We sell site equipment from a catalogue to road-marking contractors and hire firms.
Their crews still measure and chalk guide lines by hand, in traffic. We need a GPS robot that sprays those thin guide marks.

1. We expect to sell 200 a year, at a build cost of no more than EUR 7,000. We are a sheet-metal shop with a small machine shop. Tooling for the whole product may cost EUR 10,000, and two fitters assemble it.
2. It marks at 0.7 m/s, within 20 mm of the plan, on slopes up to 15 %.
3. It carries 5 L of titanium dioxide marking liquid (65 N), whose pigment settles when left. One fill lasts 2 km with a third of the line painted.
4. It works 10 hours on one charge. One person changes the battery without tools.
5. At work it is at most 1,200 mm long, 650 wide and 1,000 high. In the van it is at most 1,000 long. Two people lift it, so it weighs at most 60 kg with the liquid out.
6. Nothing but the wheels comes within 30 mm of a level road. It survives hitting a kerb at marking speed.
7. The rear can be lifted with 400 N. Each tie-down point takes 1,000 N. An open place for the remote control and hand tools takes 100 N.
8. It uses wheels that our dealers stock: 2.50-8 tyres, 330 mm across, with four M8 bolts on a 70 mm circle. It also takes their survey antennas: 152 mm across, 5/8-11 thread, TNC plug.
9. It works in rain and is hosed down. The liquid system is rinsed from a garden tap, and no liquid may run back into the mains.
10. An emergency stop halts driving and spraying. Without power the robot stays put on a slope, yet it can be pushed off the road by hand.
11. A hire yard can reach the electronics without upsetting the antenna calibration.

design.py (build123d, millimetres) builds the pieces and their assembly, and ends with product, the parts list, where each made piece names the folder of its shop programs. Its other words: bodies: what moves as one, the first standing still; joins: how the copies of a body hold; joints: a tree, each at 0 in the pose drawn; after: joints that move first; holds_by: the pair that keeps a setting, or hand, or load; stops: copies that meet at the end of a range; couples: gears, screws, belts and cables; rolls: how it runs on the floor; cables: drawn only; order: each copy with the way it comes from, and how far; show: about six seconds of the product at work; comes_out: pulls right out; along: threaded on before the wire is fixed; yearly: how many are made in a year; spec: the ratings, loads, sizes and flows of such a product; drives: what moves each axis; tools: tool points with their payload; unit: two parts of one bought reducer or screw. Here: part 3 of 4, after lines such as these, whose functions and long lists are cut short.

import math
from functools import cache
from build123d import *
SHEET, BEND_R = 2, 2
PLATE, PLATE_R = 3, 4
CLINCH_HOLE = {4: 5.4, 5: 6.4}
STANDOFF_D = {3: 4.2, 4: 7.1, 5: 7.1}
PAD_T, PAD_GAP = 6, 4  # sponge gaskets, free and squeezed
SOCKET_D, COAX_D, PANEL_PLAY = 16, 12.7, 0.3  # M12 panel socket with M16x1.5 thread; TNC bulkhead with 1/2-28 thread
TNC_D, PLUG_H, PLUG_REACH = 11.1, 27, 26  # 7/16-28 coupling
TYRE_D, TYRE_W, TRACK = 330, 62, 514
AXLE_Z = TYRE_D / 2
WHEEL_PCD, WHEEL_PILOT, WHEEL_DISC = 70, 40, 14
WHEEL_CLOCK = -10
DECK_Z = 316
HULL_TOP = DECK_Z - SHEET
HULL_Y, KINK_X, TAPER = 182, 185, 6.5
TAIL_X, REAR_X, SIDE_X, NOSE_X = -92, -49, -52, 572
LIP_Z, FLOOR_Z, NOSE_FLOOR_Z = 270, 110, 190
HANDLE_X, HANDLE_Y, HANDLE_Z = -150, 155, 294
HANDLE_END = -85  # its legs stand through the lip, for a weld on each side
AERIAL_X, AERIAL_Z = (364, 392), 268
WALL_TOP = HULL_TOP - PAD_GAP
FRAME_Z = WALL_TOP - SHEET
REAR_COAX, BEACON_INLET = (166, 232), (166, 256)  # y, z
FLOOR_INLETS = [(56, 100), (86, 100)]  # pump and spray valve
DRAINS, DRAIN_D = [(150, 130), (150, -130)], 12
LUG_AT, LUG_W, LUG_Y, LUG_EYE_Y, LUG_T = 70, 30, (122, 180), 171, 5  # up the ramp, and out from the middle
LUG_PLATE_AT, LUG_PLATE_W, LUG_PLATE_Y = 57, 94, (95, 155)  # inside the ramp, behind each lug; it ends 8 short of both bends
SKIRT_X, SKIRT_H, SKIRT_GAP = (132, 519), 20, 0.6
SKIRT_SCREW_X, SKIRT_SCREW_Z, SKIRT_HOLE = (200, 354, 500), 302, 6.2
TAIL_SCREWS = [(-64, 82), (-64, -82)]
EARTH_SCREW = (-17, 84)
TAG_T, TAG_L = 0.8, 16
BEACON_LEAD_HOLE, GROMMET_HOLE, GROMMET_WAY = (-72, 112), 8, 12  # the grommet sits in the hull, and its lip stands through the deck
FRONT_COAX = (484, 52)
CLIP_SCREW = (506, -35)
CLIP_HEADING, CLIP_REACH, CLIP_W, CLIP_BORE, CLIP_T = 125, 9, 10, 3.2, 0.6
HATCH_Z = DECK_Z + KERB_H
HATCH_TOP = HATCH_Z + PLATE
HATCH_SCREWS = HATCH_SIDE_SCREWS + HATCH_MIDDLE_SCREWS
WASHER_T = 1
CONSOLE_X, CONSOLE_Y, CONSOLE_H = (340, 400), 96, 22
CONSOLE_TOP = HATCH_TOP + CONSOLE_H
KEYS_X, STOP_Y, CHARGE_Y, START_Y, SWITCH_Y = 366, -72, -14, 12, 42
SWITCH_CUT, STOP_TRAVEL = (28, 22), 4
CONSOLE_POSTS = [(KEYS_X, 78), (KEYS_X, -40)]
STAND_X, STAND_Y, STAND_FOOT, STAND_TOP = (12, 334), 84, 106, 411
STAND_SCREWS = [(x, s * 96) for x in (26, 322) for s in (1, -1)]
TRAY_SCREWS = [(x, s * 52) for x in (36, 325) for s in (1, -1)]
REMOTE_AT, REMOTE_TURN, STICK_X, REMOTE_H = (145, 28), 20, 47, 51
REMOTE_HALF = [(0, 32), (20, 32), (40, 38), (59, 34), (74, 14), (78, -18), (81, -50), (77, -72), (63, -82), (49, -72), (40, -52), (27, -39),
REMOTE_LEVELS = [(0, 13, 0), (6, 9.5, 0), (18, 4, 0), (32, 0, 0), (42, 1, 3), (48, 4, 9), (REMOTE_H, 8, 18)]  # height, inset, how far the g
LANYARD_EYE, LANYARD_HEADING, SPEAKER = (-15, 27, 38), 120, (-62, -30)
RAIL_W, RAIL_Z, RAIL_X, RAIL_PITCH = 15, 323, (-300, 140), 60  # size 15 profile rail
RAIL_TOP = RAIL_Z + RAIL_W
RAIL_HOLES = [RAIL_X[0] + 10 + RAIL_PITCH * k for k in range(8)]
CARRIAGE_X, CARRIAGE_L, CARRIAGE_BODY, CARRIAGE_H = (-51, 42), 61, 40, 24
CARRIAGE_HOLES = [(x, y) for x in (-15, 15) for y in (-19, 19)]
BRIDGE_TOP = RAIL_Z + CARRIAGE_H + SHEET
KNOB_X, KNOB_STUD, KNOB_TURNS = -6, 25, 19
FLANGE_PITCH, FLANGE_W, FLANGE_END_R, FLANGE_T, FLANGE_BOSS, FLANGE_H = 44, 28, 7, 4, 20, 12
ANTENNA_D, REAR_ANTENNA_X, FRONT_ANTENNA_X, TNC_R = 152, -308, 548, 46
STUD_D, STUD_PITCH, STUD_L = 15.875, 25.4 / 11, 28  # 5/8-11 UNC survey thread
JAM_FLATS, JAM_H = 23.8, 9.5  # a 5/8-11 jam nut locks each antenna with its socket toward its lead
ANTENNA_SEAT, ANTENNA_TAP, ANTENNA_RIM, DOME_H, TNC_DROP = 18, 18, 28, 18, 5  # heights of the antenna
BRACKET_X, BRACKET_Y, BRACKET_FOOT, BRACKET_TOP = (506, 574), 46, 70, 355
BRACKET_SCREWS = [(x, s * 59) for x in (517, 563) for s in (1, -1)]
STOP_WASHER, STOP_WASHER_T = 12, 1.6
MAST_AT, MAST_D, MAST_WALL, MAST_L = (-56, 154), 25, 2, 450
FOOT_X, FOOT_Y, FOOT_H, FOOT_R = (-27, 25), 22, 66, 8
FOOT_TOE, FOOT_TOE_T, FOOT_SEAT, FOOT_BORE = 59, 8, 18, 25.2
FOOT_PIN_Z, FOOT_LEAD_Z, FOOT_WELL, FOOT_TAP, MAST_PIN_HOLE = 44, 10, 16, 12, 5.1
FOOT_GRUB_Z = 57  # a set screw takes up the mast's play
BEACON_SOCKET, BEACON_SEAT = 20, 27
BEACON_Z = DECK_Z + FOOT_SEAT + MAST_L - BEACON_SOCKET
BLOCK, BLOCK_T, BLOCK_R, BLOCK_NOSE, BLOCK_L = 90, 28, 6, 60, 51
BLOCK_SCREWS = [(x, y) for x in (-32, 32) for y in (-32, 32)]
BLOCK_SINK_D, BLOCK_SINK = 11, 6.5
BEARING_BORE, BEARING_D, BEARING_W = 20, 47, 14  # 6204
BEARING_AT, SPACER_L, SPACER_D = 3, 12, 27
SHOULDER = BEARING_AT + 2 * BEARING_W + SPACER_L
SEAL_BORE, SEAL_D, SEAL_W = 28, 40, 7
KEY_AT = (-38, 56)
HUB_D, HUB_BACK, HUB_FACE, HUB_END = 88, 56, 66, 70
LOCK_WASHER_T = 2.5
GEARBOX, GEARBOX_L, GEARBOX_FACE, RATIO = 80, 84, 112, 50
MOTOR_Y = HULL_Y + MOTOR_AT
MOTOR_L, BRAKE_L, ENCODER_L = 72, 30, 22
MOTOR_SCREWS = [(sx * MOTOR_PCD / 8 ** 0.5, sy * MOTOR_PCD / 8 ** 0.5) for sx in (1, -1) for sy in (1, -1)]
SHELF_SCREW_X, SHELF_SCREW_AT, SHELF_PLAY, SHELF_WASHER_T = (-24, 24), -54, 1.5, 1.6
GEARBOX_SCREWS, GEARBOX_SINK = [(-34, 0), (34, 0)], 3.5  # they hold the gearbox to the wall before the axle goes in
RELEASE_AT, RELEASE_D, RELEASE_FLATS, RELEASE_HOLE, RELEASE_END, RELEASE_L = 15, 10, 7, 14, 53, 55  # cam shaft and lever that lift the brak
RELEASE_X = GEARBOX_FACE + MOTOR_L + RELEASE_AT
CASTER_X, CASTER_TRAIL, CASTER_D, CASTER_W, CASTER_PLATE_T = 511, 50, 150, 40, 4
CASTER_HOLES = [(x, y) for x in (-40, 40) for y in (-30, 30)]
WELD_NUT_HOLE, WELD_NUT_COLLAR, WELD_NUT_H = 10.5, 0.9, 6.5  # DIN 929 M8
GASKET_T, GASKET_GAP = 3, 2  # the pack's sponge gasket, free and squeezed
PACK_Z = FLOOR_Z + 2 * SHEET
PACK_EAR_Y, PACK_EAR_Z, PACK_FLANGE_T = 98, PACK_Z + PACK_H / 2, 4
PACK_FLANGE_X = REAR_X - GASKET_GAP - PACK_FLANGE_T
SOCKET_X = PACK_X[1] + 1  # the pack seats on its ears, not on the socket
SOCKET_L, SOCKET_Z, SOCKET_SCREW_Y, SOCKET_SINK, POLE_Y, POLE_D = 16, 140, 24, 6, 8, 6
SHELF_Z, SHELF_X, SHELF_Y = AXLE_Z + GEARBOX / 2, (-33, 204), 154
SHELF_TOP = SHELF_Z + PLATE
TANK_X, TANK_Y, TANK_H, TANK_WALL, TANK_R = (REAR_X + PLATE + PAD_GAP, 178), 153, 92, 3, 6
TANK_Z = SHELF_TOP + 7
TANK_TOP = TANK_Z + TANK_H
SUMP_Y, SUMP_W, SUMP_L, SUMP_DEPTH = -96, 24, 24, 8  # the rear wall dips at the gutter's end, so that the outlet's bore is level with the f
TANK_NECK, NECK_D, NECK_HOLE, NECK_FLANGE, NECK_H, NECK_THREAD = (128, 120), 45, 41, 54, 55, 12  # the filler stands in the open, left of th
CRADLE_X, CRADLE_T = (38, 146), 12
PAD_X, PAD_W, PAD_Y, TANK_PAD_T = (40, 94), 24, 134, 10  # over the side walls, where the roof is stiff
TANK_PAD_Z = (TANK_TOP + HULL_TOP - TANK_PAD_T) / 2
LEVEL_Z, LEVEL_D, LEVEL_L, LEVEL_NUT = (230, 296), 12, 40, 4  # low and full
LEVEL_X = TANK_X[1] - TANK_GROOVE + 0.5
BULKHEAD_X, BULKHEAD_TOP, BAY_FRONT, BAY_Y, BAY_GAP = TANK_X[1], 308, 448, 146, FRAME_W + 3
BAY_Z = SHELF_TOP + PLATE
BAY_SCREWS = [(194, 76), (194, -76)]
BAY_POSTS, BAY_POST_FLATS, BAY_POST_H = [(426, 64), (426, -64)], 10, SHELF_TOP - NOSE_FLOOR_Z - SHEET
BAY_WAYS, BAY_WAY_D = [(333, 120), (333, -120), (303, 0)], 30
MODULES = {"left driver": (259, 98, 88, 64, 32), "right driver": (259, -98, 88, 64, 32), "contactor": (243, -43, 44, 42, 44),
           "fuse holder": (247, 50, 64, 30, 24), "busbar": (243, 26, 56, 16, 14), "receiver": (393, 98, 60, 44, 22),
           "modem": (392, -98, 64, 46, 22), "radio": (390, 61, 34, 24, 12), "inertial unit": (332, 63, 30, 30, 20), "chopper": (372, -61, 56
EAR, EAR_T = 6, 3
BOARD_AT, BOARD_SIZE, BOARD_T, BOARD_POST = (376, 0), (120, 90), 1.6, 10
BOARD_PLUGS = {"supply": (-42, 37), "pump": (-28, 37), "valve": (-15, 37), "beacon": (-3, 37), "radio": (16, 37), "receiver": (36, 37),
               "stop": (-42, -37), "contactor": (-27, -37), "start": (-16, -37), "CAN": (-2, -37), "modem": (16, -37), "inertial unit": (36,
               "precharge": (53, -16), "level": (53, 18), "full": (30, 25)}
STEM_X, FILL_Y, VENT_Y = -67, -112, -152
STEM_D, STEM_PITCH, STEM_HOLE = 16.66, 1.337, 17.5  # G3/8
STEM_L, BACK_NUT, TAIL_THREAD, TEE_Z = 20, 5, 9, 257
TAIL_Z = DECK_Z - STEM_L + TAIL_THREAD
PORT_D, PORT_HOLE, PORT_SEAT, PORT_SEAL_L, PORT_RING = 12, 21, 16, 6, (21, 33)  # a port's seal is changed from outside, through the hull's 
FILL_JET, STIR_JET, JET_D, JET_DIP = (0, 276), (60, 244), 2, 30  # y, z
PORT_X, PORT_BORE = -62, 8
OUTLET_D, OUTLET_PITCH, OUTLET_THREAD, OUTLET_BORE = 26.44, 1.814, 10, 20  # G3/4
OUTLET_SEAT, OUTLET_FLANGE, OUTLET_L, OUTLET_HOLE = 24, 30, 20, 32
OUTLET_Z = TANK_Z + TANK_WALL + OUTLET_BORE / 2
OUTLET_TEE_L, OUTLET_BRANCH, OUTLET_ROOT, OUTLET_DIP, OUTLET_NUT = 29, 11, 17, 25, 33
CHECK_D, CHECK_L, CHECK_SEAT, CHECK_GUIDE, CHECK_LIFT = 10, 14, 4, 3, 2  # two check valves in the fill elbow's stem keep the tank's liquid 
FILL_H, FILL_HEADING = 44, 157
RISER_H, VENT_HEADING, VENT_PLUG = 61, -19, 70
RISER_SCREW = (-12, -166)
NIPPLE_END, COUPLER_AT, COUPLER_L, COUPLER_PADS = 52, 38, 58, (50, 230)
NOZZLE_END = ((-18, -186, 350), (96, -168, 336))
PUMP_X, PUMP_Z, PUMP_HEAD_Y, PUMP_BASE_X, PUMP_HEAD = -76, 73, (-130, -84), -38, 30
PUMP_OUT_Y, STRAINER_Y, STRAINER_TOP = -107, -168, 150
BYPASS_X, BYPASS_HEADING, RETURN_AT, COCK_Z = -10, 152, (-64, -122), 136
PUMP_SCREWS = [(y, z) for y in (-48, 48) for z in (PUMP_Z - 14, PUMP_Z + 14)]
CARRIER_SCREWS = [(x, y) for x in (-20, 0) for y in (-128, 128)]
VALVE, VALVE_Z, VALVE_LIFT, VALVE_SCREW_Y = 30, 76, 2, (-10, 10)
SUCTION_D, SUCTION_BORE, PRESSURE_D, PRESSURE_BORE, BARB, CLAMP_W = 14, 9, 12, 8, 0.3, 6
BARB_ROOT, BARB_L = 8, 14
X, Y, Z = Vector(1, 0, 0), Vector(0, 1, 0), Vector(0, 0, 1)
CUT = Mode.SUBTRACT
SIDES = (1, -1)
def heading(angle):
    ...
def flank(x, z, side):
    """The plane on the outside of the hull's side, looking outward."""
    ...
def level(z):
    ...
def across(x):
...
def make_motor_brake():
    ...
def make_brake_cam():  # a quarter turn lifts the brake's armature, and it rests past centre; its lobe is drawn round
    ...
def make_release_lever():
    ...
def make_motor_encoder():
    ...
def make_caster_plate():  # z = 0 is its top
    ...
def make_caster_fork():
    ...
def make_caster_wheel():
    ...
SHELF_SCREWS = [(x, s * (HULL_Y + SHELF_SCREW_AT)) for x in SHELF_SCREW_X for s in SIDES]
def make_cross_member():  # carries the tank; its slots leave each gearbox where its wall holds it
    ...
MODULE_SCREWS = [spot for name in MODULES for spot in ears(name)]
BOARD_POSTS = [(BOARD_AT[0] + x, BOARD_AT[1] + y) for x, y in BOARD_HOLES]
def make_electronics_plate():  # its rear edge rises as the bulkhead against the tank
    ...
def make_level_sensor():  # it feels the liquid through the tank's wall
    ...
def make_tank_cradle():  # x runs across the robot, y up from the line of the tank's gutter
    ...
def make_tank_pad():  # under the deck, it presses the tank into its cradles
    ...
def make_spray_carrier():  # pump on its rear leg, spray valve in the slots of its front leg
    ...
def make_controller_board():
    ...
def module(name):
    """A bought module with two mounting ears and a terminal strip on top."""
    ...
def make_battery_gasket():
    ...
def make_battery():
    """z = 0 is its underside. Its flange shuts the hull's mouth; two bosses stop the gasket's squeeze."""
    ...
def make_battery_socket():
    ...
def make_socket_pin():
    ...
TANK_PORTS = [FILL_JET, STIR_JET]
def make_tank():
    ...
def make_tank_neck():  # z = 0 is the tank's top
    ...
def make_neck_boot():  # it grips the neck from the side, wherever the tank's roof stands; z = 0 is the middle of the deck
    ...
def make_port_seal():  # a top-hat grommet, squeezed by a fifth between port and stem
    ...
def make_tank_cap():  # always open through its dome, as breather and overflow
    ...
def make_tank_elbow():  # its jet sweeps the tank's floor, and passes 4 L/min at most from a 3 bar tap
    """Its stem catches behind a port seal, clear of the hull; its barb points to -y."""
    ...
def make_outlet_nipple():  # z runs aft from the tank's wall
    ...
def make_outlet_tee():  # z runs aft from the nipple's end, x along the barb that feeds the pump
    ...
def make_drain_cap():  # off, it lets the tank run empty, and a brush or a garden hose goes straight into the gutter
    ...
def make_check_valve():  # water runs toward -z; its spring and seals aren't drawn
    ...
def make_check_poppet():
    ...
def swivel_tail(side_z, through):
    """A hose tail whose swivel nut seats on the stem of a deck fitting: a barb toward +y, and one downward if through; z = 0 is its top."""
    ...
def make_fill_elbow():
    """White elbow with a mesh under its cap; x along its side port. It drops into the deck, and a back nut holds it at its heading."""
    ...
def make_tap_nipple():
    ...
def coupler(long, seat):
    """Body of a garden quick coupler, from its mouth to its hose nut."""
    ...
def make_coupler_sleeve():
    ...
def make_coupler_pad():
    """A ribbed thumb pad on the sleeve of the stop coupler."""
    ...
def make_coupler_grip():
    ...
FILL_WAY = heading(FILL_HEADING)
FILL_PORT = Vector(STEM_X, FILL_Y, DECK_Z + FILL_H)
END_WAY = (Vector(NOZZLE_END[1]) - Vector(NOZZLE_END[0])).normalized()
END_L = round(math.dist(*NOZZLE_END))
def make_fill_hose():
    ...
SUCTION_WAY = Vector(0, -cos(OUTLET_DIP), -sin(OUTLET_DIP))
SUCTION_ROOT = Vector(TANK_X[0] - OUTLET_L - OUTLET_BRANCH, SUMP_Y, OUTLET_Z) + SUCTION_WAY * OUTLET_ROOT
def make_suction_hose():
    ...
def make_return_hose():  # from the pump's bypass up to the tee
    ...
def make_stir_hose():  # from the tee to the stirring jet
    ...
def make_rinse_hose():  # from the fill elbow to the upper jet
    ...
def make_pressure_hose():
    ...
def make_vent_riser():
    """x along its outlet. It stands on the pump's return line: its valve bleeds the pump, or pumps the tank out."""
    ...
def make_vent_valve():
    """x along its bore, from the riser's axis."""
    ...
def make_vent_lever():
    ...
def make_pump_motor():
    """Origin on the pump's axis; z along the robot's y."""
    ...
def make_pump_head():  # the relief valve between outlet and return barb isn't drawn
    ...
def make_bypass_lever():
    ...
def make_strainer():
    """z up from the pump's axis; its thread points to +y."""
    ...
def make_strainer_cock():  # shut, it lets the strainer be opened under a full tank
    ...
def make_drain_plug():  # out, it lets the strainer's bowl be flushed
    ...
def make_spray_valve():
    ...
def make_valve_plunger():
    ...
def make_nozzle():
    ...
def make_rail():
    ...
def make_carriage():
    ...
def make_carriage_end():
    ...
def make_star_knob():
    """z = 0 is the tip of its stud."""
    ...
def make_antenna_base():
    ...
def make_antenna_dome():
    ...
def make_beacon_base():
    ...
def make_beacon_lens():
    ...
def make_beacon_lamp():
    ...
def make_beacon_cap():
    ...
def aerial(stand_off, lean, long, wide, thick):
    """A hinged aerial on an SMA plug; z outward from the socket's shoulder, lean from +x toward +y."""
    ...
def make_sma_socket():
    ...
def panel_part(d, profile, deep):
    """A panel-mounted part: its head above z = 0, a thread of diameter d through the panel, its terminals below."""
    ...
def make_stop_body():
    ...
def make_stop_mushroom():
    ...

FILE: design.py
def make_main_switch():
    a, b = SWITCH_CUT[0] / 2, SWITCH_CUT[1] / 2
    with BuildPart() as switch:
        pad(level(-22), rect(-a, a, -b, b), 22)
        pad(Plane.XY, rect(-a - 2, a + 2, -b - 2, b + 2, 1.5), 2.5)
        pad(along(b - 2), [(2 - a, 2), (a - 2, 2), (a - 2, 8), (0, 4.5), (2 - a, 3.5)], 2 * b - 4)
        pad(along(5), [(-a - 0.6, -SHEET), (a + 0.6, -SHEET), (a, -9), (-a, -9)], 10)
    return switch.part


def make_earth_tag():  # z = 0 is its top
    with BuildPart() as tag:
        pad(level(-TAG_T), both_sides([(-5, 5, 4), (5, 5, 3), (9, 2), (TAG_L, 2)]), TAG_T)
        rod(4.4, (9, 0, -2.4), (TAG_L, 0, -2.4))
        holes(level(-TAG_T), 5.3, [(0, 0)], TAG_T)
    return tag.part


def remote_section(z, inset, recede):
    edge = [Vector(p) for p in (*REMOTE_HALF, *[(-x, y) for x, y in reversed(REMOTE_HALF[1:-1])])]
    inward = [(after - before).normalized().cross(Z) for before, after in zip(edge[-1:] + edge[:-1], edge[1:] + edge[:1])]
    points = [p + way * inset + Y * recede * max(-p.Y - 40, 0) / 42 for p, way in zip(edge, inward)]
    with BuildSketch(level(z)) as section:
        with BuildLine():
            add(Edge.make_spline(points, periodic=True, parameters=list(range(len(points) + 1))))
        make_face()
    return section.sketch


def display_pane(mode):
    pad(level(REMOTE_H - 1.5), rect(-14, 14, -2, 19, 1), 1.5, mode)
    pad(level(REMOTE_H - 2.5), rect(-15, 15, -3, 20, 1), 1, mode)


def make_remote_shell():
    """x across its sticks, y toward its antenna; it rests on z = 0."""
    with BuildPart() as shell:
        loft([remote_section(*row) for row in REMOTE_LEVELS])
        for s in SIDES:
            turned([(0, REMOTE_H - 7), (25, REMOTE_H - 7), (21.5, REMOTE_H + 2), (0, REMOTE_H + 2)], Plane((s * STICK_X, 0, 0)))
            discs(level(REMOTE_H - 2), 7, [(s * 15, -22)], 3.5)
            holes(level(REMOTE_H - 8), 39, [(s * STICK_X, 0)], 10)
            holes(level(REMOTE_H - 10), 42, [(s * STICK_X, 0)], 2)
            pad(level(28).rotated((0, 0, -8 * s)), rect(*sorted((s * 34, s * 54)), 36, 47, 2), 8)  # shoulder key
        pad(level(REMOTE_H - 2), [(-19, 21, 2), (-19, -2, 6), (0, -18, 4), (19, -2, 6), (19, 21, 2)], 2.6)  # bezel
        pad(level(REMOTE_H), rect(-14, 14, -2, 19, 1), 1, CUT)
        pad(level(REMOTE_H - 2), [(-5, -20, 1), (0, -28, 1), (5, -20, 1)], 3.5)  # power key
        holes(level(REMOTE_H - 8), 2, [SPEAKER, *[Vector(SPEAKER) + heading(60 * k) * 5 for k in range(6)]], 10)
        display_pane(CUT)
        for k in range(3):
            discs(Plane((-34 - 6.5 * k, -42 - 9.5 * k, 38 - k), z_dir=(8, -5, 4)), 8, [(0, 0)], 4.5)
            pad(level(REMOTE_H - 3).rotated((0, 0, 8)), rect(44 + 4.5 * k, 46.5 + 4.5 * k, -64, -42), 10, CUT)
        rod(12, (-7, -10, REMOTE_H - 2), (7, -10, REMOTE_H - 2))
        pad(level(REMOTE_H - 16), rect(-7, 7, 22, 27), 20, CUT)
        rod(4, (-10, 24.5, REMOTE_H - 12), (10, 24.5, REMOTE_H - 12), CUT)
        holes(Plane(LANYARD_EYE, z_dir=heading(LANYARD_HEADING)), 5, [(0, 0)], 20)
    return shell.part


def make_remote_gimbal():
    with BuildPart() as gimbal:
        discs(Plane.XY, 39, [(0, 0)], 7)
        discs(level(-2), 42, [(0, 0)], 2)
        pad(level(3), rect(-12, 12, -13, 13, 3), 4, CUT)
        rod(12, (-12, 0, 6), (12, 0, 6))
        turned([(0, 6), (2, 6), (2, 18), (4, 19), (4, 27, 1), (0, 27)])
    return gimbal.part


def make_remote_antenna():
    with BuildPart() as antenna:
        pad(level(REMOTE_H + 3), rect(-7, 7, 21, 66, 2), 7)
        pad(level(REMOTE_H - 16), rect(-7, 7, 22, 27), 20)
        rod(4, (-10, 24.5, REMOTE_H - 12), (10, 24.5, REMOTE_H - 12))
        pad(level(REMOTE_H + 3), [(v, u, r) for u, v, r in both_sides([(60, 10, 0), (63, 60, 2), (70, 60, 3), (73, 10, 0)])], 8)
    return antenna.part


def make_lanyard_knot():
    """The plaited end of the remote's lanyard, with its toggle."""
    with BuildPart() as knot:
        ribs = [p for k in range(7) for p in ((5, 12 + 5 * k), (7, 14.5 + 5 * k))]
        turned([(0, 0), (2.5, 0), (2.5, 10), *ribs, (3, 48), (3, 52), (7, 52, 4), (7, 66, 5), (0, 66)])
    return knot.part


def make_remote_display():
    with BuildPart() as display:
        display_pane(Mode.ADD)
    return display.part


# ---------------------------------------------------------------- standard parts
def shank(d, long):
    tip = min(0.12 * d, 0.6)
    return [(0, -long), (d / 2 - tip, -long), (d / 2, tip - long), (d / 2, 0)]


@cache
def cap_screw(d, long):
    head, key = {3: (5.5, 2.5), 4: (7, 3), 5: (8.5, 4), 6: (10, 5)}[d]
    with BuildPart() as screw:
        turned([*shank(d, long), (head / 2, 0), (head / 2, 0.9 * d), (head / 2 - 0.1 * d, d), (0, d)])
        hexagon(level(0.45 * d), key, d, CUT)
    return screw.part


@cache
def button_screw(d, long):
    head, key = {3: (5.7, 2), 4: (7.6, 2.5), 5: (9.5, 3), 6: (10.5, 4)}[d]
    with BuildPart() as screw:
        turned([*shank(d, long), (head / 2, 0), (head / 2, 0.08 * d), (0.42 * head, 0.3 * d, 0.5 * d), (0.64 * key, 0.55 * d), (0, 0.55 * d)])
        hexagon(level(0.22 * d), key, d, CUT)
    return screw.part


@cache
def hex_bolt(long):
    with BuildPart() as bolt:
        turned([*shank(8, long), (0, 0)])
        hexagon(Plane.XY, 13, 5.3)
    return bolt.part


def make_thumb_screw():
    with BuildPart() as screw:
        turned([*shank(5, 12), (5, 0), (5, 8), (10, 8), (10, 12), (0, 12)])
        flutes(2, 16, 21, 8, 12)
    return screw.part


@cache
def nut(d, flats, high, collar=0):
    with BuildPart() as part:
        hexagon(Plane.XY, flats, high)
        if collar:
            discs(level(high), 0.93 * flats, [(0, 0)], collar)
        holes(Plane.XY, d, [(0, 0)], high + collar)
    return part.part


def make_weld_nut():  # its collar centres it in the hole
    with BuildPart() as part:
        hexagon(Plane.XY, 14, WELD_NUT_H)
        discs(level(-WELD_NUT_COLLAR), WELD_NUT_HOLE - 0.08, [(0, 0)], WELD_NUT_COLLAR)
        holes(level(-WELD_NUT_COLLAR), 8, [(0, 0)], WELD_NUT_COLLAR + WELD_NUT_H)
    return part.part


def make_mast_grub():
    with BuildPart() as screw:
        turned([*shank(6, 8), (0, 0)])
        hexagon(level(-3), 3, 3, CUT)
    return screw.part


def clinch_nut(d):
    neck, body = CLINCH_HOLE[d] / 2, {4: 7.9, 5: 8.7}[d] / 2
    with BuildPart() as part:
        turned([(d / 2, -0.9), (neck, -0.9), (neck, 0), (body, 0), (body, 2), (d / 2, 2)])
    return part.part


def grommet(bore, hole, wall, top_lip=1.5, low_lip=1.5):  # the lower lip is squeezed through the hole
    r, h, lip = hole / 2, wall / 2, 1.5
    with BuildPart() as part:
        turned([(r, h), (r + lip, h), (r + lip, h + top_lip, 1), (bore / 2, h + top_lip), (bore / 2, -h - low_lip), (r + low_lip, -h - low_lip, low_lip / 1.5), (r + low_lip, -h), (r, -h)])
    return part.part


def make_coax_clip():  # x runs from its screw to its eye
    side, eye, r = along(CLIP_W / 2), [(CLIP_REACH, CLIP_BORE / 2 + CLIP_T)], CLIP_W / 2
    with BuildPart() as clip:
        pad(Plane.XY, both_sides([(-r, r, r - 1), (CLIP_REACH, r)]), 2 * CLIP_T)
        discs(side, CLIP_BORE + 2 * CLIP_T, eye, CLIP_W)
        holes(side, CLIP_BORE, eye, CLIP_W)
        holes(Plane.XY, 5.3, [(0, 0)], 2 * CLIP_T)
    return clip.part


def hose_clamp(d):
    """An open-band ear clamp, pinched shut on a hose of diameter d."""
    with BuildPart() as clamp:
        for grow, mode in ((0.6, Mode.ADD), (0, CUT)):
            discs(Plane.XY, d - 0.4 + 2 * grow, [(0, 0)], CLAMP_W, mode)
            pad(Plane.XY, rect(0, d / 2 + 2.4 + grow, -1.2 - grow, 1.2 + grow, 0.5 + grow), CLAMP_W, mode)
    return clamp.part


def make_drain():
    """A duckbill in a grommet: it lets out what gets into the hull, and lets nothing in; z = 0 is the middle of the floor."""
    with BuildPart() as drain:
        add(grommet(DRAIN_D - 4, DRAIN_D, SHEET))
        turned([(DRAIN_D / 2 - 2, -2), (DRAIN_D / 2 - 1, -2), (1.2, -11), (0.3, -11)])
        for turn in (0, 90):
            pad(level(SHEET / 2).rotated((0, 0, turn)), rect(-DRAIN_D, DRAIN_D, -1.5, 1.5), 2, CUT)
    return drain.part


def make_lead_socket():  # M12 socket, IEC 61076-2-101; z = 0 is the outside of its wall
    with BuildPart() as socket:
        turned([(0, -10), (SOCKET_D / 2, -10), (SOCKET_D / 2, 0), (7, 0), (7, 12), (6, 12), (6, 3), (0, 3)])
        hexagon(Plane.XY, 19, 3)
    return socket.part


def make_lead_plug():  # its lead leaves along x
    with BuildPart() as plug:
        turned([(0, 4), (6, 4), (6, 12), (7.25, 12), (7.25, 21), (6.5, 21), (6.5, 32, 3), (0, 32)])
        flutes(1.5, 16, 15, 12, 21)
        turned([(0, 0), (5, 0), (5, 14), (3.2, PLUG_REACH), (0, PLUG_REACH)], across(0).shift_origin((0, 0, PLUG_H)))
    return plug.part


def make_coax_socket():  # z = 0 is 2 mm outward from its shoulder, which sits on the inside of its wall
    with BuildPart() as socket:
        turned([(0, -16), (3, -16), (3, -5), (COAX_D / 2, -5), (COAX_D / 2, 6), (TNC_D / 2, 6), (TNC_D / 2, 15), (0, 15)])
        hexagon(level(-SHEET - 3), 17, 3)
    return socket.part


def make_coax_plug():
    with BuildPart() as plug:
        turned([(TNC_D / 2, 7), (7.25, 7), (7.25, 20), (3, 20), (3, PLUG_H), (0, PLUG_H), (0, 15), (TNC_D / 2, 15)])
        flutes(1.5, 16, 15, 7, 20)
    return plug.part


# ---------------------------------------------------------------- places
def at(point, way=Z, x_dir=None):
    """The place whose z points along way."""
    way = Vector(way)
    return Plane(point, x_dir=x_dir or (X if abs(way.X) < 0.7 else Y).cross(way).cross(-way), z_dir=way).location


def on(z, spots, way=Z):
    return [at((x, y, z), way) for x, y in spots]


DRIVES = [at((0, s * HULL_Y, AXLE_Z), Y * s, X) for s in SIDES]
AXLES = [drive * Rot(0, 0, WHEEL_CLOCK) for drive in DRIVES]
WHEELS = [axle * Pos(0, 0, TRACK / 2 - HULL_Y) for axle in AXLES]
MOTORS = [at((GEARBOX_FACE, s * MOTOR_Y, AXLE_Z), X, Y) for s in SIDES]
BEARINGS = [drive * Pos(0, 0, z) for drive in DRIVES for z in (BEARING_AT, SHOULDER - BEARING_W)]
FLANKS = [flank(x, SKIRT_SCREW_Z, s) for s in SIDES for x in SKIRT_SCREW_X]
AERIALS = [flank(x, AERIAL_Z, -1) for x in AERIAL_X]
BRAKES = [motor * Pos(0, 0, MOTOR_L) * Rot(0, 0, turn) for motor, turn in zip(MOTORS, (0, 180))]
RELEASES = [at((RELEASE_X, s * (MOTOR_Y + RELEASE_END), AXLE_Z), Y * s, X) for s in SIDES]
INLETS = [*[at((*spot, FLOOR_Z), -Z, heading(turn)) for spot, turn in zip(FLOOR_INLETS, (180, 215))], at((REAR_X, *BEACON_INLET), -X, -Y)]  # pump, spray valve, beacon
COAXES = [at((REAR_X + PLATE - SHEET, *REAR_COAX), -X), at((*FRONT_COAX, DECK_Z))]  # the sockets' shoulders lie inside rear panel and deck
BEHIND = [Pos(0, 0, -wall) * Rot(180, 0, 0) for wall in (SHEET, SHEET, PLATE)]  # the inside of each inlet's wall
OUTLET = at((TANK_X[0], SUMP_Y, OUTLET_Z), -X, SUCTION_WAY)
CHECKS = [Pos(STEM_X, FILL_Y, DECK_Z - STEM_L + k * CHECK_L) for k in (2, 1)]
CLIP = Pos(*CLIP_SCREW, DECK_Z) * Rot(0, 0, CLIP_HEADING)
STRAINER = Pos(PUMP_X, STRAINER_Y, PUMP_Z)
CLAMP_AT = BARB_ROOT + 4
PRESSURE_CLAMPS = [at((PUMP_X + PUMP_HEAD + 4, PUMP_OUT_Y, PUMP_Z), X, -Z), at((0, -VALVE / 2 - 4, VALVE_Z), -Y, -Z),
                   at((*RETURN_AT, PUMP_Z + PUMP_HEAD + 4), Z, -X), at((STEM_X, VENT_Y, TEE_Z - CLAMP_AT), -Z, -X),
                   at((STEM_X, VENT_Y + CLAMP_AT, TEE_Z), Y, -X), at((PORT_X, STIR_JET[0] - CLAMP_AT, STIR_JET[1]), -Y, -X),
                   at((STEM_X, FILL_Y + CLAMP_AT, FILL_JET[1]), Y, -X), at((PORT_X, FILL_JET[0] - CLAMP_AT, FILL_JET[1]), -Y, -X)]
STUDS = [Pos(REAR_ANTENNA_X, 0, RAIL_TOP + PLATE), Pos(FRONT_ANTENNA_X, 0, BRACKET_TOP)]
ANTENNAS = [stud * Pos(0, 0, ANTENNA_SEAT) * Rot(0, 0, turn) for stud, turn in zip(STUDS, (-95, 160))]
CARRIAGES = [Pos(x, 0, RAIL_Z) for x in CARRIAGE_X]
COUPLERS = [at(FILL_PORT + FILL_WAY * COUPLER_AT, FILL_WAY), at(NOZZLE_END[1], -END_WAY)]
VENT = Pos(STEM_X, VENT_Y, DECK_Z + PLATE + RISER_H) * Rot(0, 0, VENT_HEADING)
PUMP = at((PUMP_X, 0, PUMP_Z), Y, X)
BYPASS = Pos(PUMP_X + BYPASS_X, PUMP_OUT_Y, PUMP_Z + PUMP_HEAD) * Rot(0, 0, BYPASS_HEADING)
LUG = LUG_PLANE.location
BEACON = Pos(*MAST_AT, BEACON_Z)
REMOTE = Pos(*REMOTE_AT, STAND_TOP) * Rot(0, 0, REMOTE_TURN)
KNOT = REMOTE * at(LANYARD_EYE, heading(LANYARD_HEADING))
CASTER = Pos(CASTER_X, 0, NOSE_FLOOR_Z)
BOARD_Z = SHELF_TOP + BOARD_POST
# Clinch nuts, each with the sheet that it is pressed into
CLINCH = [*[(at(f.origin - f.z_dir * SHEET, -f.z_dir), "Left side-1" if f.origin.Y > 0 else "Right side-1") for f in FLANKS],
          *[(p, "Rear panel-1") for p in on(HULL_TOP - PLATE, TAIL_SCREWS + BRIDGE_SCREWS[:2], -Z)],
          *[(at((REAR_X + PLATE, s * PACK_EAR_Y, PACK_EAR_Z), X), "Rear panel-1") for s in SIDES],
          *[(p, "Hull floor-1") for p in on(FLOOR_Z + SHEET, CARRIER_SCREWS)],
          *[(at((SOCKET_X + SOCKET_L + SHEET, s * SOCKET_SCREW_Y, SOCKET_Z), X), "Battery tray-1") for s in SIDES],
          *[(p, "Cross member-1") for p in on(SHELF_Z, BAY_SCREWS, -Z)],
          *[(p, "Deck-1") for p in on(HULL_TOP, DECK_NUTS, -Z)],
          *[(p, "Hatch-1") for p in on(HATCH_Z, STAND_SCREWS, -Z)],
          *[(p, "Tray stand-1") for p in on(STAND_TOP - SHEET, TRAY_SCREWS, -Z)],
          *[(p, "Arm bridge-1") for p in on(BRIDGE_TOP - SHEET, [(KNOB_X, s * FLANGE_PITCH / 2) for s in SIDES], -Z)]]


def copies(places, piece):
    return [place * piece for place in places]


def on_plate(name):
    return Pos(*MODULES[name][:2], BAY_Z) * module(name)


if __name__ == "__main__":
    assembly = Compound(children=[
        Pos() * make_hull_floor(),  # Hull floor-1
        Pos() * make_left_side(),  # Left side-1
        Pos() * make_right_side(),  # Right side-1
        Pos() * make_rear_panel(),  # Rear panel-1
        Pos() * make_top_frame(),  # Top frame-1
        *copies(on(FRAME_Z, FRAME_POSTS), ring(5, STANDOFF_D[5], HULL_TOP - FRAME_Z)),  # Frame standoff
        Pos(HANDLE_END, 0, HANDLE_Z) * make_handle(),  # Handle-1
        *copies([at((TAIL_X, s * HANDLE_Y, HANDLE_Z), -X, Y * s) for s in SIDES], make_handle_plate()),  # Handle plate
        Pos(CASTER_X, 0, NOSE_FLOOR_Z + SHEET) * make_caster_doubler(),  # Caster doubler-1
        Pos(0, 0, FLOOR_Z + SHEET) * make_battery_tray(),  # Battery tray-1
        *copies([place for place, _ in CLINCH], clinch_nut(5)),  # Clinch nut
        *copies(on(FLOOR_Z + SHEET / 2, DRAINS), make_drain()),  # Drain grommet
        *copies([LUG * Rot(0, 0, turn) for turn in (0, 180)], make_lashing_lug()),  # Lashing lug
        *copies([LUG * Pos(0, LUG_PLATE_AT - LUG_AT, -SHEET - LUG_T) * Rot(0, 0, turn) for turn in (0, 180)], make_lug_plate()),  # Lug plate
        *copies(INLETS, make_lead_socket()),  # Lead socket
        *copies([inlet * behind for inlet, behind in zip(INLETS, BEHIND)], nut(SOCKET_D, 19, 3)),  # Lead nut
        *copies(INLETS, make_lead_plug()),  # Lead plug
        *copies(COAXES, make_coax_socket()),  # Coax socket
        *copies([COAXES[0] * Pos(0, 0, PLATE - SHEET), COAXES[1]], nut(COAX_D, 16, 3)),  # Coax nut
        *copies(COAXES, make_coax_plug()),  # Coax plug
        CASTER * make_caster_plate(),  # Caster plate-1
        CASTER * make_caster_fork(),  # Caster fork-1
        at((CASTER_X - CASTER_TRAIL, 0, CASTER_D / 2), Y) * make_caster_wheel(),  # Caster wheel-1
        *copies([CASTER * p for p in on(-CASTER_PLATE_T, CASTER_HOLES, -Z)], hex_bolt(20)),  # Caster bolt
        *copies([CASTER * p for p in on(SHEET + PLATE, CASTER_HOLES)], make_weld_nut()),  # Caster nut
        *copies(DRIVES, make_gearbox_case()),  # Gearbox case
        *copies(AXLES, make_gearbox_output()),  # Gearbox output
        *copies(MOTORS, make_gearbox_input()),  # Gearbox input
        *copies([d * p for d in DRIVES for p in on(0, GEARBOX_SCREWS)], button_screw(5, 10)),  # Gearbox screw
        *copies(MOTORS, make_motor_stator()),  # Motor stator
        *copies(MOTORS, make_motor_rotor()),  # Motor rotor
        *copies(BRAKES, make_motor_brake()),  # Motor brake
        *copies(BRAKES, make_brake_cam()),  # Brake cam
        *copies([flank(RELEASE_X, AXLE_Z, s).offset(-SHEET / 2).location for s in SIDES], grommet(RELEASE_D - 0.6, RELEASE_HOLE, SHEET)),  # Cam grommet
        *copies([r * Pos(0, 0, -PLATE) for r in RELEASES], make_release_lever()),  # Release lever
        *copies(RELEASES, ring(4.3, STOP_WASHER, STOP_WASHER_T)),  # Lever washer
        *copies([r * Pos(0, 0, STOP_WASHER_T) for r in RELEASES], cap_screw(4, 10)),  # Lever screw
        *copies([m * Pos(0, 0, MOTOR_L + 0.2) for m in MOTORS], ring(10, 46, 4.8)),  # Brake disc
        *copies([m * Pos(0, 0, MOTOR_L + BRAKE_L) for m in MOTORS], make_motor_encoder()),  # Motor encoder
        *copies([m * Pos(0, 0, MOTOR_L + BRAKE_L + 8) for m in MOTORS], ring(10, 36, 2)),  # Encoder disc
        *copies([m * p for m in MOTORS for p in on(7, MOTOR_SCREWS)], cap_screw(5, 16)),  # Motor screw
        *copies(DRIVES, make_bearing_housing()),  # Bearing housing
        *copies([d * p for d in DRIVES for p in on(BLOCK_T - BLOCK_SINK, BLOCK_SCREWS)], cap_screw(6, 35)),  # Housing screw
        *copies(BEARINGS, ring(29.2, BEARING_D, BEARING_W)),  # Bearing outer ring
        *copies(BEARINGS, ring(BEARING_BORE, 28.6, BEARING_W)),  # Bearing inner ring
        *copies([d * Pos(0, 0, BEARING_AT + BEARING_W) for d in DRIVES], make_bearing_spacer()),  # Bearing spacer
        *copies([d * Pos(0, 0, BEARING_AT - 1.75) for d in DRIVES], make_circlip()),  # Circlip
        *copies([d * Pos(0, 0, BLOCK_L - SEAL_W) for d in DRIVES], make_lip_seal()),  # Lip seal
        *copies(AXLES, make_axle()),  # Axle
        *copies([a * Pos(0, 0, z) for a in AXLES for z in KEY_AT], make_key()),  # Key
        *copies(AXLES, make_wheel_hub()),  # Wheel hub
        *copies([a * Pos(0, 0, HUB_END) for a in AXLES], make_hub_washer()),  # Hub washer
        *copies([a * Pos(0, 0, HUB_END + PLATE + LOCK_WASHER_T) for a in AXLES], hex_bolt(20)),  # Hub bolt
        *copies(WHEELS, make_rim()),  # Rim
        *copies(WHEELS, make_tyre()),  # Tyre
        *copies([a * p for a in AXLES for p in [*on(HUB_FACE + WHEEL_DISC, WHEEL_BOLTS), Pos(0, 0, HUB_END + PLATE)]], ring(8.7, 16.6, LOCK_WASHER_T)),  # Lock washer
        *copies([a * p for a in AXLES for p in on(HUB_FACE + WHEEL_DISC + LOCK_WASHER_T, WHEEL_BOLTS)], hex_bolt(25)),  # Wheel bolt
        Pos(0, 0, PACK_Z) * make_battery(),  # Battery-1
        across(REAR_X - GASKET_GAP).shift_origin((REAR_X - GASKET_GAP, 0, PACK_Z)).location * make_battery_gasket(),  # Battery gasket-1
        *copies([at((PACK_FLANGE_X, s * PACK_EAR_Y, PACK_EAR_Z), -X) for s in SIDES], make_thumb_screw()),  # Thumb screw
        Pos(SOCKET_X, 0, SOCKET_Z) * make_battery_socket(),  # Battery socket-1
        *copies([Pos(SOCKET_X, s * POLE_Y, SOCKET_Z) for s in SIDES], make_socket_pin()),  # Socket pin
        *copies([at((SOCKET_X + SOCKET_SINK, s * SOCKET_SCREW_Y, SOCKET_Z), -X) for s in SIDES], cap_screw(5, 16)),  # Socket screw
        Pos(0, 0, SHELF_Z) * make_cross_member(),  # Cross member-1
        *copies(on(SHELF_TOP, SHELF_SCREWS), ring(6.4, 12, SHELF_WASHER_T)),  # Cross member washer
        *copies(on(SHELF_TOP + SHELF_WASHER_T, SHELF_SCREWS), button_screw(6, 14)),  # Cross member screw
        Pos(0, 0, SHELF_TOP) * make_electronics_plate(),  # Electronics plate-1
        *copies(on(SHELF_TOP + PLATE / 2, BAY_WAYS), grommet(25, BAY_WAY_D, PLATE)),  # Plate grommet
        *copies(on(NOSE_FLOOR_Z + SHEET, BAY_POSTS), nut(5, BAY_POST_FLATS, BAY_POST_H)),  # Plate standoff
        *copies(on(NOSE_FLOOR_Z, BAY_POSTS, -Z), button_screw(5, 8)),  # Standoff screw
        *copies(on(BAY_Z, BAY_SCREWS + BAY_POSTS), button_screw(5, 8)),  # Plate screw
        *copies([Pos(*MODULES[name][:2], BAY_Z) for name in ("left driver", "right driver")], module("left driver")),  # Motor driver
        on_plate("contactor"),  # Contactor-1
        on_plate("fuse holder"),  # Fuse holder-1
        on_plate("busbar"),  # Busbar-1
        on_plate("receiver"),  # RTK receiver-1
        on_plate("modem"),  # Modem-1
        on_plate("radio"),  # Radio-1
        on_plate("inertial unit"),  # Inertial unit-1
        on_plate("chopper"),  # Brake chopper-1
        *copies([at((LEVEL_X, 0, z), X) for z in LEVEL_Z], make_level_sensor()),  # Level sensor
        *copies([at((x, 0, z), X) for z in LEVEL_Z for x in (BULKHEAD_X - LEVEL_NUT, BULKHEAD_X + PLATE)], nut(LEVEL_D, 17, LEVEL_NUT)),  # Sensor nut
        *copies(on(SHELF_TOP, MODULE_SCREWS, -Z), clinch_nut(4)),  # Module nut
        *copies(on(BAY_Z + EAR_T, MODULE_SCREWS), cap_screw(4, 10)),  # Module screw
        *copies(on(SHELF_TOP, BOARD_POSTS), ring(3, STANDOFF_D[3], BOARD_POST)),  # Board standoff
        Pos(*BOARD_AT, BOARD_Z) * make_controller_board(),  # Controller board-1
        *copies(on(BOARD_Z + BOARD_T, BOARD_POSTS), cap_screw(3, 8)),  # Board screw
        *copies([f.location for f in AERIALS], make_sma_socket()),  # Aerial socket
        *copies([f.location for f in AERIALS], nut(6.35, 8, 2)),  # Aerial nut
        AERIALS[0].offset(2).location * aerial(36, 28, 78, 11, 9),  # Radio aerial-1

        AERIALS[1].offset(2).location * aerial(25, 71, 176, 17, 7),  # Modem aerial-1
        *copies([at((x - CRADLE_T / 2, 0, TANK_Z), X, Y) for x in CRADLE_X], make_tank_cradle()),  # Tank cradle
        *copies(on(TANK_PAD_Z, [(0, s * PAD_Y) for s in SIDES]), make_tank_pad()),  # Tank pad
        Pos(0, 0, TANK_Z) * make_tank(),  # Tank-1
        Pos(*TANK_NECK, TANK_TOP) * make_tank_neck(),  # Tank neck-1
        Pos(*TANK_NECK, DECK_Z - SHEET / 2) * make_neck_boot(),  # Neck boot-1
        Pos(*TANK_NECK, TANK_TOP + NECK_H) * make_tank_cap(),  # Tank cap-1
        *copies([Pos(TANK_X[0], y, z) for y, z in TANK_PORTS], make_port_seal()),  # Port seal
        *copies([at((TANK_X[0] - (PAD_T + PAD_GAP) / 2, y, z), X) for y, z in TANK_PORTS], ring(*PORT_RING, PAD_T)),  # Port ring
        *copies([Pos(PORT_X, y, z) for y, z in TANK_PORTS], make_tank_elbow()),  # Tank elbow
        OUTLET * make_outlet_nipple(),  # Outlet nipple-1
        at((REAR_X + PLATE / 2, SUMP_Y, OUTLET_Z), X) * grommet(OUTLET_D - 0.8, OUTLET_HOLE, PLATE),  # Outlet grommet-1
        OUTLET * Pos(0, 0, OUTLET_L) * make_outlet_tee(),  # Outlet tee-1
        OUTLET * Pos(0, 0, OUTLET_L + OUTLET_TEE_L) * make_drain_cap(),  # Drain cap-1
        *copies(on(HULL_TOP - PLATE, STEMS, -Z), nut(STEM_D, 22, BACK_NUT)),  # Back nut
        Pos(STEM_X, FILL_Y, TAIL_Z) * swivel_tail(FILL_JET[1], False),  # Fill tail-1
        Pos(STEM_X, VENT_Y, TAIL_Z) * swivel_tail(TEE_Z, True),  # Return tee-1
        Pos(0, 0, FLOOR_Z - SHEET) * make_spray_carrier(),  # Spray carrier-1
        *copies(on(FLOOR_Z - SHEET, CARRIER_SCREWS, -Z), button_screw(5, 10)),  # Carrier screw
        PUMP * make_pump_motor(),  # Pump motor-1
        PUMP * make_pump_head(),  # Pump head-1
        BYPASS * make_bypass_lever(),  # Bypass lever-1
        *copies([at((PUMP_BASE_X + SHEET, y, z), X) for y, z in PUMP_SCREWS], button_screw(5, 10)),  # Pump screw
        STRAINER * make_strainer(),  # Strainer-1
        STRAINER * make_strainer_cock(),  # Strainer cock-1
        STRAINER * Pos(0, 0, -20) * make_drain_plug(),  # Drain plug-1
        Pos() * make_suction_hose(),  # Suction hose-1
        Pos() * make_pressure_hose(),  # Pressure hose-1
        Pos() * make_return_hose(),  # Return hose-1
        Pos() * make_stir_hose(),  # Stir hose-1
        Pos() * make_rinse_hose(),  # Rinse hose-1
        *copies([at(SUCTION_ROOT + SUCTION_WAY * 4, SUCTION_WAY, -X), at((PUMP_X, STRAINER_Y, STRAINER_TOP + 4), Z, -X)], hose_clamp(SUCTION_D)),  # Suction clamp
        *copies(PRESSURE_CLAMPS, hose_clamp(PRESSURE_D)),  # Pressure clamp
        Pos(0, 0, VALVE_Z) * make_spray_valve(),  # Spray valve-1
        Pos(0, 0, VALVE_Z) * make_valve_plunger(),  # Valve plunger-1
        *copies([at((VALVE / 2 + SHEET, y, VALVE_Z), X) for y in VALVE_SCREW_Y], ring(4.3, 9, 0.8)),  # Valve washer
        *copies([at((VALVE / 2 + SHEET + 0.8, y, VALVE_Z), X) for y in VALVE_SCREW_Y], cap_screw(4, 10)),  # Valve screw
        Pos(0, 0, VALVE_Z - VALVE / 2) * make_nozzle(),  # Nozzle-1
        Pos(0, 0, (WALL_TOP + HULL_TOP - PAD_T) / 2) * make_deck_gasket(),  # Deck gasket-1
        Pos(0, 0, HULL_TOP) * make_deck(),  # Deck-1
        Pos(0, 0, DECK_Z) * make_kerb(),  # Kerb-1
        Pos(*BEACON_LEAD_HOLE, HULL_TOP - PLATE / 2) * grommet(4, GROMMET_HOLE, PLATE, SHEET + 1, 1),  # Grommet-1
        *copies([f.offset(SKIRT_GAP + SHEET).location for f in FLANKS], cap_screw(5, 10)),  # Skirt screw
        *copies(on(DECK_Z, TAIL_SCREWS), button_screw(5, 10)),  # Tail screw
        Pos(*EARTH_SCREW, HULL_TOP) * make_earth_tag(),  # Earth tag-1
        Pos(*EARTH_SCREW, DECK_Z) * cap_screw(5, 10),  # Earth screw-1
        at((*EARTH_SCREW, HULL_TOP - TAG_T), -Z) * nut(5, 8, 4.7, 1.5),  # Earth nut-1
        Pos(*MAST_AT, DECK_Z) * make_mast_foot(),  # Mast foot-1
        *copies(on(DECK_Z + FOOT_TOE_T, TOE_SCREWS), cap_screw(5, 16)),  # Toe screw
        *copies(on(HULL_TOP - PLATE, HEEL_SCREWS, -Z), cap_screw(5, 14)),  # Heel screw
        Pos(*MAST_AT, DECK_Z + FOOT_SEAT) * make_mast(),  # Mast-1
        at((MAST_AT[0], MAST_AT[1] - FOOT_Y, DECK_Z + FOOT_PIN_Z), -Y) * ring(5.3, 10, 1),  # Mast washer-1
        at((MAST_AT[0], MAST_AT[1] - FOOT_Y - 1, DECK_Z + FOOT_PIN_Z), -Y) * button_screw(5, 45),  # Mast screw-1
        at((MAST_AT[0], MAST_AT[1] + MAST_D / 2 + 8, DECK_Z + FOOT_GRUB_Z), Y) * make_mast_grub(),  # Mast grub-1
        BEACON * make_beacon_base(),  # Beacon base-1
        BEACON * make_beacon_lens(),  # Beacon lens-1
        BEACON * make_beacon_lamp(),  # Beacon lamp-1
        BEACON * make_beacon_cap(),  # Beacon cap-1
        BEACON * at((0, BEACON_SEAT, BEACON_SOCKET / 2), Y) * button_screw(5, 50),  # Beacon screw-1
        Pos(0, 0, DECK_Z) * make_arm_bridge(),  # Arm bridge-1
        *copies(on(DECK_Z + SHEET, BRIDGE_SCREWS), button_screw(5, 10)),  # Bridge screw
        *copies(CARRIAGES, make_carriage()),  # Carriage
        *copies([c * Rot(0, 0, turn) for c in CARRIAGES for turn in (0, 180)], make_carriage_end()),  # Carriage end
        *copies([CARRIAGES[0] * p for p in on(CARRIAGE_H + SHEET, CARRIAGE_HOLES)], ring(5.3, 10, WASHER_T)),  # Carriage washer
        *copies([CARRIAGES[0] * p for p in on(CARRIAGE_H + SHEET + WASHER_T, CARRIAGE_HOLES)], button_screw(5, 10)),  # Rear carriage screw
        *copies([CARRIAGES[1] * p for p in on(CARRIAGE_H + SHEET, CARRIAGE_HOLES)], cap_screw(5, 10)),  # Front carriage screw
        Pos(KNOB_X, 0, BRIDGE_TOP) * make_knob_flange(),  # Knob flange-1
        *copies(on(BRIDGE_TOP + FLANGE_T, [(KNOB_X, s * FLANGE_PITCH / 2) for s in SIDES]), button_screw(5, 10)),  # Flange screw
        Pos(KNOB_X, 0, RAIL_TOP) * make_star_knob(),  # Star knob-1
        Pos(0, 0, RAIL_Z) * make_rail(),  # Rail-1
        Pos(0, 0, RAIL_TOP) * make_antenna_plate(),  # Antenna plate-1
        *copies([*on(RAIL_TOP + PLATE, [(x, 0) for x in RAIL_HOLES[:2]]), at((RAIL_HOLES[-1], 0, RAIL_Z), -Z)], button_screw(4, 22)),  # Rail screw
        *copies([*on(RAIL_Z, [(x, 0) for x in RAIL_HOLES[:2]], -Z), Pos(RAIL_HOLES[-1], 0, RAIL_TOP + STOP_WASHER_T)], nut(4, 7, 3.2)),  # Rail nut
        Pos(RAIL_HOLES[-1], 0, RAIL_TOP) * ring(4.3, STOP_WASHER, STOP_WASHER_T),  # Stop washer-1
        Pos(0, 0, DECK_Z) * make_antenna_bracket(),  # Antenna bracket-1
        *copies(on(DECK_Z + SHEET, BRACKET_SCREWS), cap_screw(5, 10)),  # Bracket screw
        *copies(STUDS, make_antenna_stud()),  # Antenna stud
        *copies([stud * at((0, 0, -t), -Z) for stud, t in zip(STUDS, (PLATE, SHEET))], cap_screw(6, 12)),  # Stud screw
        *copies([antenna * Pos(0, 0, -JAM_H) for antenna in ANTENNAS], nut(STUD_D, JAM_FLATS, JAM_H)),  # Jam nut
        *copies(ANTENNAS, make_antenna_base()),  # Antenna base
        *copies(ANTENNAS, make_antenna_dome()),  # Antenna dome
        CLIP * make_coax_clip(),  # Coax clip-1
        CLIP * Pos(0, 0, 2 * CLIP_T) * cap_screw(5, 10),  # Clip screw-1
        Pos(STEM_X, FILL_Y, DECK_Z) * Rot(0, 0, FILL_HEADING) * make_fill_elbow(),  # Fill elbow-1
        *copies(CHECKS, make_check_valve()),  # Check valve
        *copies(CHECKS, make_check_poppet()),  # Check poppet
        at(FILL_PORT, FILL_WAY) * make_tap_nipple(),  # Tap nipple-1
        COUPLERS[0] * coupler(COUPLER_L, NIPPLE_END - COUPLER_AT),  # Coupler-1
        COUPLERS[1] * coupler(END_L, NIPPLE_END - COUPLER_AT),  # Stop coupler-1
        *copies(COUPLERS, make_coupler_sleeve()),  # Coupler sleeve
        COUPLERS[0] * make_coupler_grip(),  # Coupler grip-1
        *copies([COUPLERS[1] * Rot(0, 0, turn) for turn in COUPLER_PADS], make_coupler_pad()),  # Coupler pad
        Pos() * make_fill_hose(),  # Fill hose-1
        Pos(STEM_X, VENT_Y, DECK_Z) * make_riser_foot(),  # Riser foot-1
        Pos(*RISER_SCREW, DECK_Z + PLATE) * cap_screw(5, 10),  # Riser screw-1
        VENT * Pos(0, 0, -RISER_H) * make_vent_riser(),  # Vent riser-1
        VENT * make_vent_valve(),  # Vent valve-1
        VENT * Pos(VENT_PLUG, 0, 0) * make_vent_lever(),  # Vent lever-1
        Pos(0, 0, (DECK_Z + HATCH_Z - PAD_T) / 2) * make_hatch_gasket(),  # Hatch gasket-1
        *copies(on(HULL_TOP, HATCH_SCREWS), ring(5, STANDOFF_D[5], HATCH_Z - HULL_TOP)),  # Hatch standoff
        Pos(0, 0, HATCH_Z) * make_hatch(),  # Hatch-1
        Pos(0, 0, HATCH_Z) * edge_trims()[1],  # Edge trim-1
        Pos(0, 0, HATCH_Z) * edge_trims()[0],  # Corner trim-1
        *copies(on(HATCH_TOP, HATCH_SCREWS), ring(5.7, 10, WASHER_T)),  # Hatch washer
        *copies(on(HATCH_TOP + WASHER_T, HATCH_SCREWS), button_screw(5, 10)),  # Hatch screw
        Pos(0, 0, HATCH_TOP) * make_console_gasket(),  # Console gasket-1
        Pos(0, 0, CONSOLE_TOP - SHEET) * make_console(),  # Console-1
        *copies(on(CONSOLE_TOP, CONSOLE_POSTS, -Z), ring(4, STANDOFF_D[4], CONSOLE_H)),  # Console standoff
        *copies(on(HATCH_Z, CONSOLE_POSTS, -Z), cap_screw(4, 10)),  # Console screw
        Pos(KEYS_X, STOP_Y, CONSOLE_TOP) * make_stop_body(),  # Stop switch-1
        Pos(KEYS_X, STOP_Y, CONSOLE_TOP) * make_stop_mushroom(),  # Stop mushroom-1
        at((KEYS_X, STOP_Y, CONSOLE_TOP - SHEET), -Z) * nut(22, 26, 5),  # Stop nut-1
        Pos(KEYS_X, START_Y, CONSOLE_TOP) * panel_part(16, [(9, 0), (9, 2, 1), (6, 2), (6, 3.5, 0.5), (0, 3.5)], 24),  # Start button-1
        Pos(KEYS_X, CHARGE_Y, CONSOLE_TOP) * panel_part(16, [(9.5, 0), (9.5, 2), (8.5, 2), (8.5, 8, 1.5), (0, 8)], 20),  # Charge socket-1
        *copies(on(CONSOLE_TOP - SHEET, [(KEYS_X, START_Y), (KEYS_X, CHARGE_Y)], -Z), nut(16, 19, 3)),  # Panel nut
        Pos(KEYS_X, SWITCH_Y, CONSOLE_TOP) * make_main_switch(),  # Main switch-1
        Pos(0, 0, HATCH_TOP) * make_tray_stand(),  # Tray stand-1
        *copies(on(HATCH_TOP + SHEET, STAND_SCREWS), ring(5.3, 10, WASHER_T)),  # Stand washer
        *copies(on(HATCH_TOP + SHEET + WASHER_T, STAND_SCREWS), cap_screw(5, 8)),  # Stand screw
        Pos(0, 0, STAND_TOP) * make_tray(),  # Tray-1
        *copies(on(STAND_TOP + SHEET, TRAY_SCREWS), button_screw(5, 10)),  # Tray screw
        REMOTE * make_remote_shell(),  # Remote shell-1
        *copies([REMOTE * Pos(s * STICK_X, 0, REMOTE_H - 8) for s in SIDES], make_remote_gimbal()),  # Remote gimbal
        REMOTE * make_remote_display(),  # Remote display-1
        REMOTE * make_remote_antenna(),  # Remote antenna-1
        KNOT * make_lanyard_knot(),  # Lanyard knot-1
    ])

# ---------------------------------------------------------------- product
def many(name, count, first=1):
    return [f"{name}-{k}" for k in range(first, first + count)]


def made(name, material, finish, **more):
    return {name: {"folder": name.lower().replace(" ", "_"), "material": material, "finish": finish, **more}}


def bought(what, *parts):
    """parts: (name, material, finish, grams, threads ...) for each part of one unit."""
    return {name: {"bought": what, "material": material, "finish": finish, "grams": grams, **({"threads": threads} if threads else {})}
            for name, material, finish, grams, *threads in parts}


def standard(what, *names, finish="stainless steel"):
    return {name: {"bought": what, "finish": finish} for name in names}


def thread(d, start, way, long, male=False, pitch=None):
    return {"male": male, "d": d, "pitch": pitch or {4: 0.7, 5: 0.8, 6: 1, 8: 1.25}[d], "from": list(start), "to": list(Vector(start) + way * long)}


def put(names, way=Z, travel=40):
    return {"put": [names] if isinstance(names, str) else names, "from": list(way), "travel": travel}


def group(name, steps, way=Z, travel=150):
    return [{"group": name, "steps": steps}, put("@" + name, way, travel)]


def clinch_steps(sheet):
    """The clinch nuts of one sheet, each pressed in from its own side."""
    ways = {}
    for k, (place, host) in enumerate(CLINCH):
        if host == sheet:
            ways.setdefault(tuple(round(v, 4) for v in Plane(place).z_dir), []).append(f"Clinch nut-{k + 1}")
    return [put(names, way, 8) for way, names in ways.items()]


def cable(d, finish, *points):
    """points: (x, y, z), or (x, y, z, direction), or with the body's name in front."""
    rows = [p if isinstance(p[0], str) else ("frame", *p) for p in points]
    return {"d": d, "finish": finish, "through": [[p[0], list(p[1:4]), *[list(way) for way in p[4:]]] for p in rows]}


def terminal(name, offset):
    x, y, _, _, high = MODULES[name]
    return (x + offset, y, BAY_Z + high)


def plug(name):
    return (BOARD_AT[0] + BOARD_PLUGS[name][0], BOARD_AT[1] + BOARD_PLUGS[name][1], BOARD_Z + BOARD_T)


def lead(d, finish, start, end, high, *by):
    """A lead that rises from one terminal and comes down on another."""
    middle = [(*p, high) for p in by] or [((start[0] + end[0]) / 2, (start[1] + end[1]) / 2, high)]
    return cable(d, finish, (*start, Z), *middle, (*end, -Z))


STEEL, STAINLESS, ALU_SHEET, ALU = "mild steel S235", "stainless steel 304", "aluminium 5052-H32", "aluminium 6061-T6"
YELLOW, BLACK, BLACK_PLASTIC, GREY_PLASTIC = "#f0c010 paint", "#1e1e20 paint", "black plastic", "#74767a plastic"
RED_LEAD, BLACK_LEAD, GREY_LEAD, COAX = "red rubber", "black rubber", "grey rubber", "#d9a08c plastic"
GUIDE = "HGW15CC linear guide, 440 mm rail with two flange carriages"
SERVO = "brushless servo motor 24 V 100 W 0.32 N m 3000 rpm, 60 mm flange, with spring-applied brake, its hand release and release switch, and 2500-line encoder"
REDUCER = "right-angle planetary gearbox 50:1, 80 mm frame, 18 mm hollow shaft"
MOTOR_PARTS = ["Motor stator", "Motor rotor", "Motor brake", "Brake cam", "Brake disc", "Motor encoder", "Encoder disc"]
FILL_SET = ["Fill hose-1", "Coupler-1", "Stop coupler-1", "Coupler sleeve-1", "Coupler sleeve-2", "Coupler grip-1", *many("Coupler pad", 2)]
REMOTE_PARTS = ["Remote shell-1", "Remote gimbal-1", "Remote gimbal-2", "Remote display-1", "Remote antenna-1", "Lanyard knot-1"]
MODULE_PARTS = ["Motor driver-1", "Motor driver-2", "Contactor-1", "Fuse holder-1", "Busbar-1", "RTK receiver-1", "Modem-1", "Radio-1", "Inertial unit-1", "Brake chopper-1"]
ARM_PARTS = ["Rail-1", "Antenna plate-1", *many("Rail screw", 3), *many("Rail nut", 3), "Stop washer-1", "Antenna stud-1", "Stud screw-1", "Jam nut-1", "Antenna base-1", "Antenna dome-1"]
HANDS = {1: "left", 2: "right"}
# Each hose with the two barbs that it joins
HOSES = {"Pressure": ("Pump head-1", "Spray valve-1"), "Return": ("Pump head-1", "Return tee-1"), "Stir": ("Return tee-1", "Tank elbow-2"), "Rinse": ("Fill tail-1", "Tank elbow-1")}

pieces = {
    **made("Hull floor", STEEL, BLACK), **made("Left side", STEEL, BLACK), **made("Right side", STEEL, BLACK), **made("Rear panel", STEEL, BLACK),
    **made("Handle", STEEL, BLACK), **made("Handle plate", STEEL, BLACK), **made("Caster doubler", STEEL, BLACK), **made("Battery tray", STEEL, BLACK), **made("Top frame", STEEL, BLACK),
    **made("Deck", STEEL, YELLOW), **made("Kerb", STEEL, YELLOW), **made("Hatch", ALU_SHEET, YELLOW), **made("Tray", ALU_SHEET, YELLOW), **made("Arm bridge", STEEL, YELLOW),
    **made("Antenna bracket", STEEL, YELLOW), **made("Console", STEEL, "#45474a paint"), **made("Riser foot", STEEL, BLACK),
    **made("Tray stand", ALU_SHEET, "#45474a paint"), **made("Spray carrier", STAINLESS, "stainless steel"), **made("Release lever", STAINLESS, "stainless steel"),
    **made("Hub washer", STAINLESS, "stainless steel"), **made("Antenna plate", STAINLESS, "stainless steel"),
    **made("Cross member", ALU_SHEET, "aluminium"), **made("Electronics plate", ALU_SHEET, "aluminium"),
    **made("Lashing lug", STEEL, YELLOW), **made("Lug plate", STEEL, BLACK), **made("Tank", "HDPE", "white plastic"), **made("Tank cradle", "rubber EPDM", "black rubber"),
    **made("Deck gasket", "foam", "black rubber"), **made("Battery gasket", "foam", "black rubber"),
    **made("Hatch gasket", "foam", "black rubber"), **made("Console gasket", "foam", "black rubber"), **made("Tank pad", "foam", "black rubber"),
    **made("Bearing housing", ALU, "aluminium"), **made("Mast foot", ALU, BLACK), **made("Mast", ALU, BLACK),
    **made("Antenna stud", ALU, "aluminium"), **made("Knob flange", "steel C45", "zinc steel"),
    **made("Axle", "alloy steel 42CrMo4", "steel"), **made("Wheel hub", "steel C45", "zinc steel"), **made("Bearing spacer", "steel C45", "steel"),
    **made("Controller board", "FR4", "green"),
    **standard("CLINCH M5", "Clinch nut", finish="zinc steel"), **standard("CLINCH M4", "Module nut", finish="zinc steel"),
    **standard("BEARING 6204", "Bearing outer ring", "Bearing inner ring", finish="steel"),
    **standard("ISO4017 M8x20", "Caster bolt", "Hub bolt"), **standard("ISO4017 M8x25", "Wheel bolt"), **standard("ISO7089 M4", "Valve washer"),
    **standard("ISO7089 M6", "Cross member washer"), **standard("ISO7040 M5", "Earth nut"), **standard("ISO4032 M4", "Rail nut"),
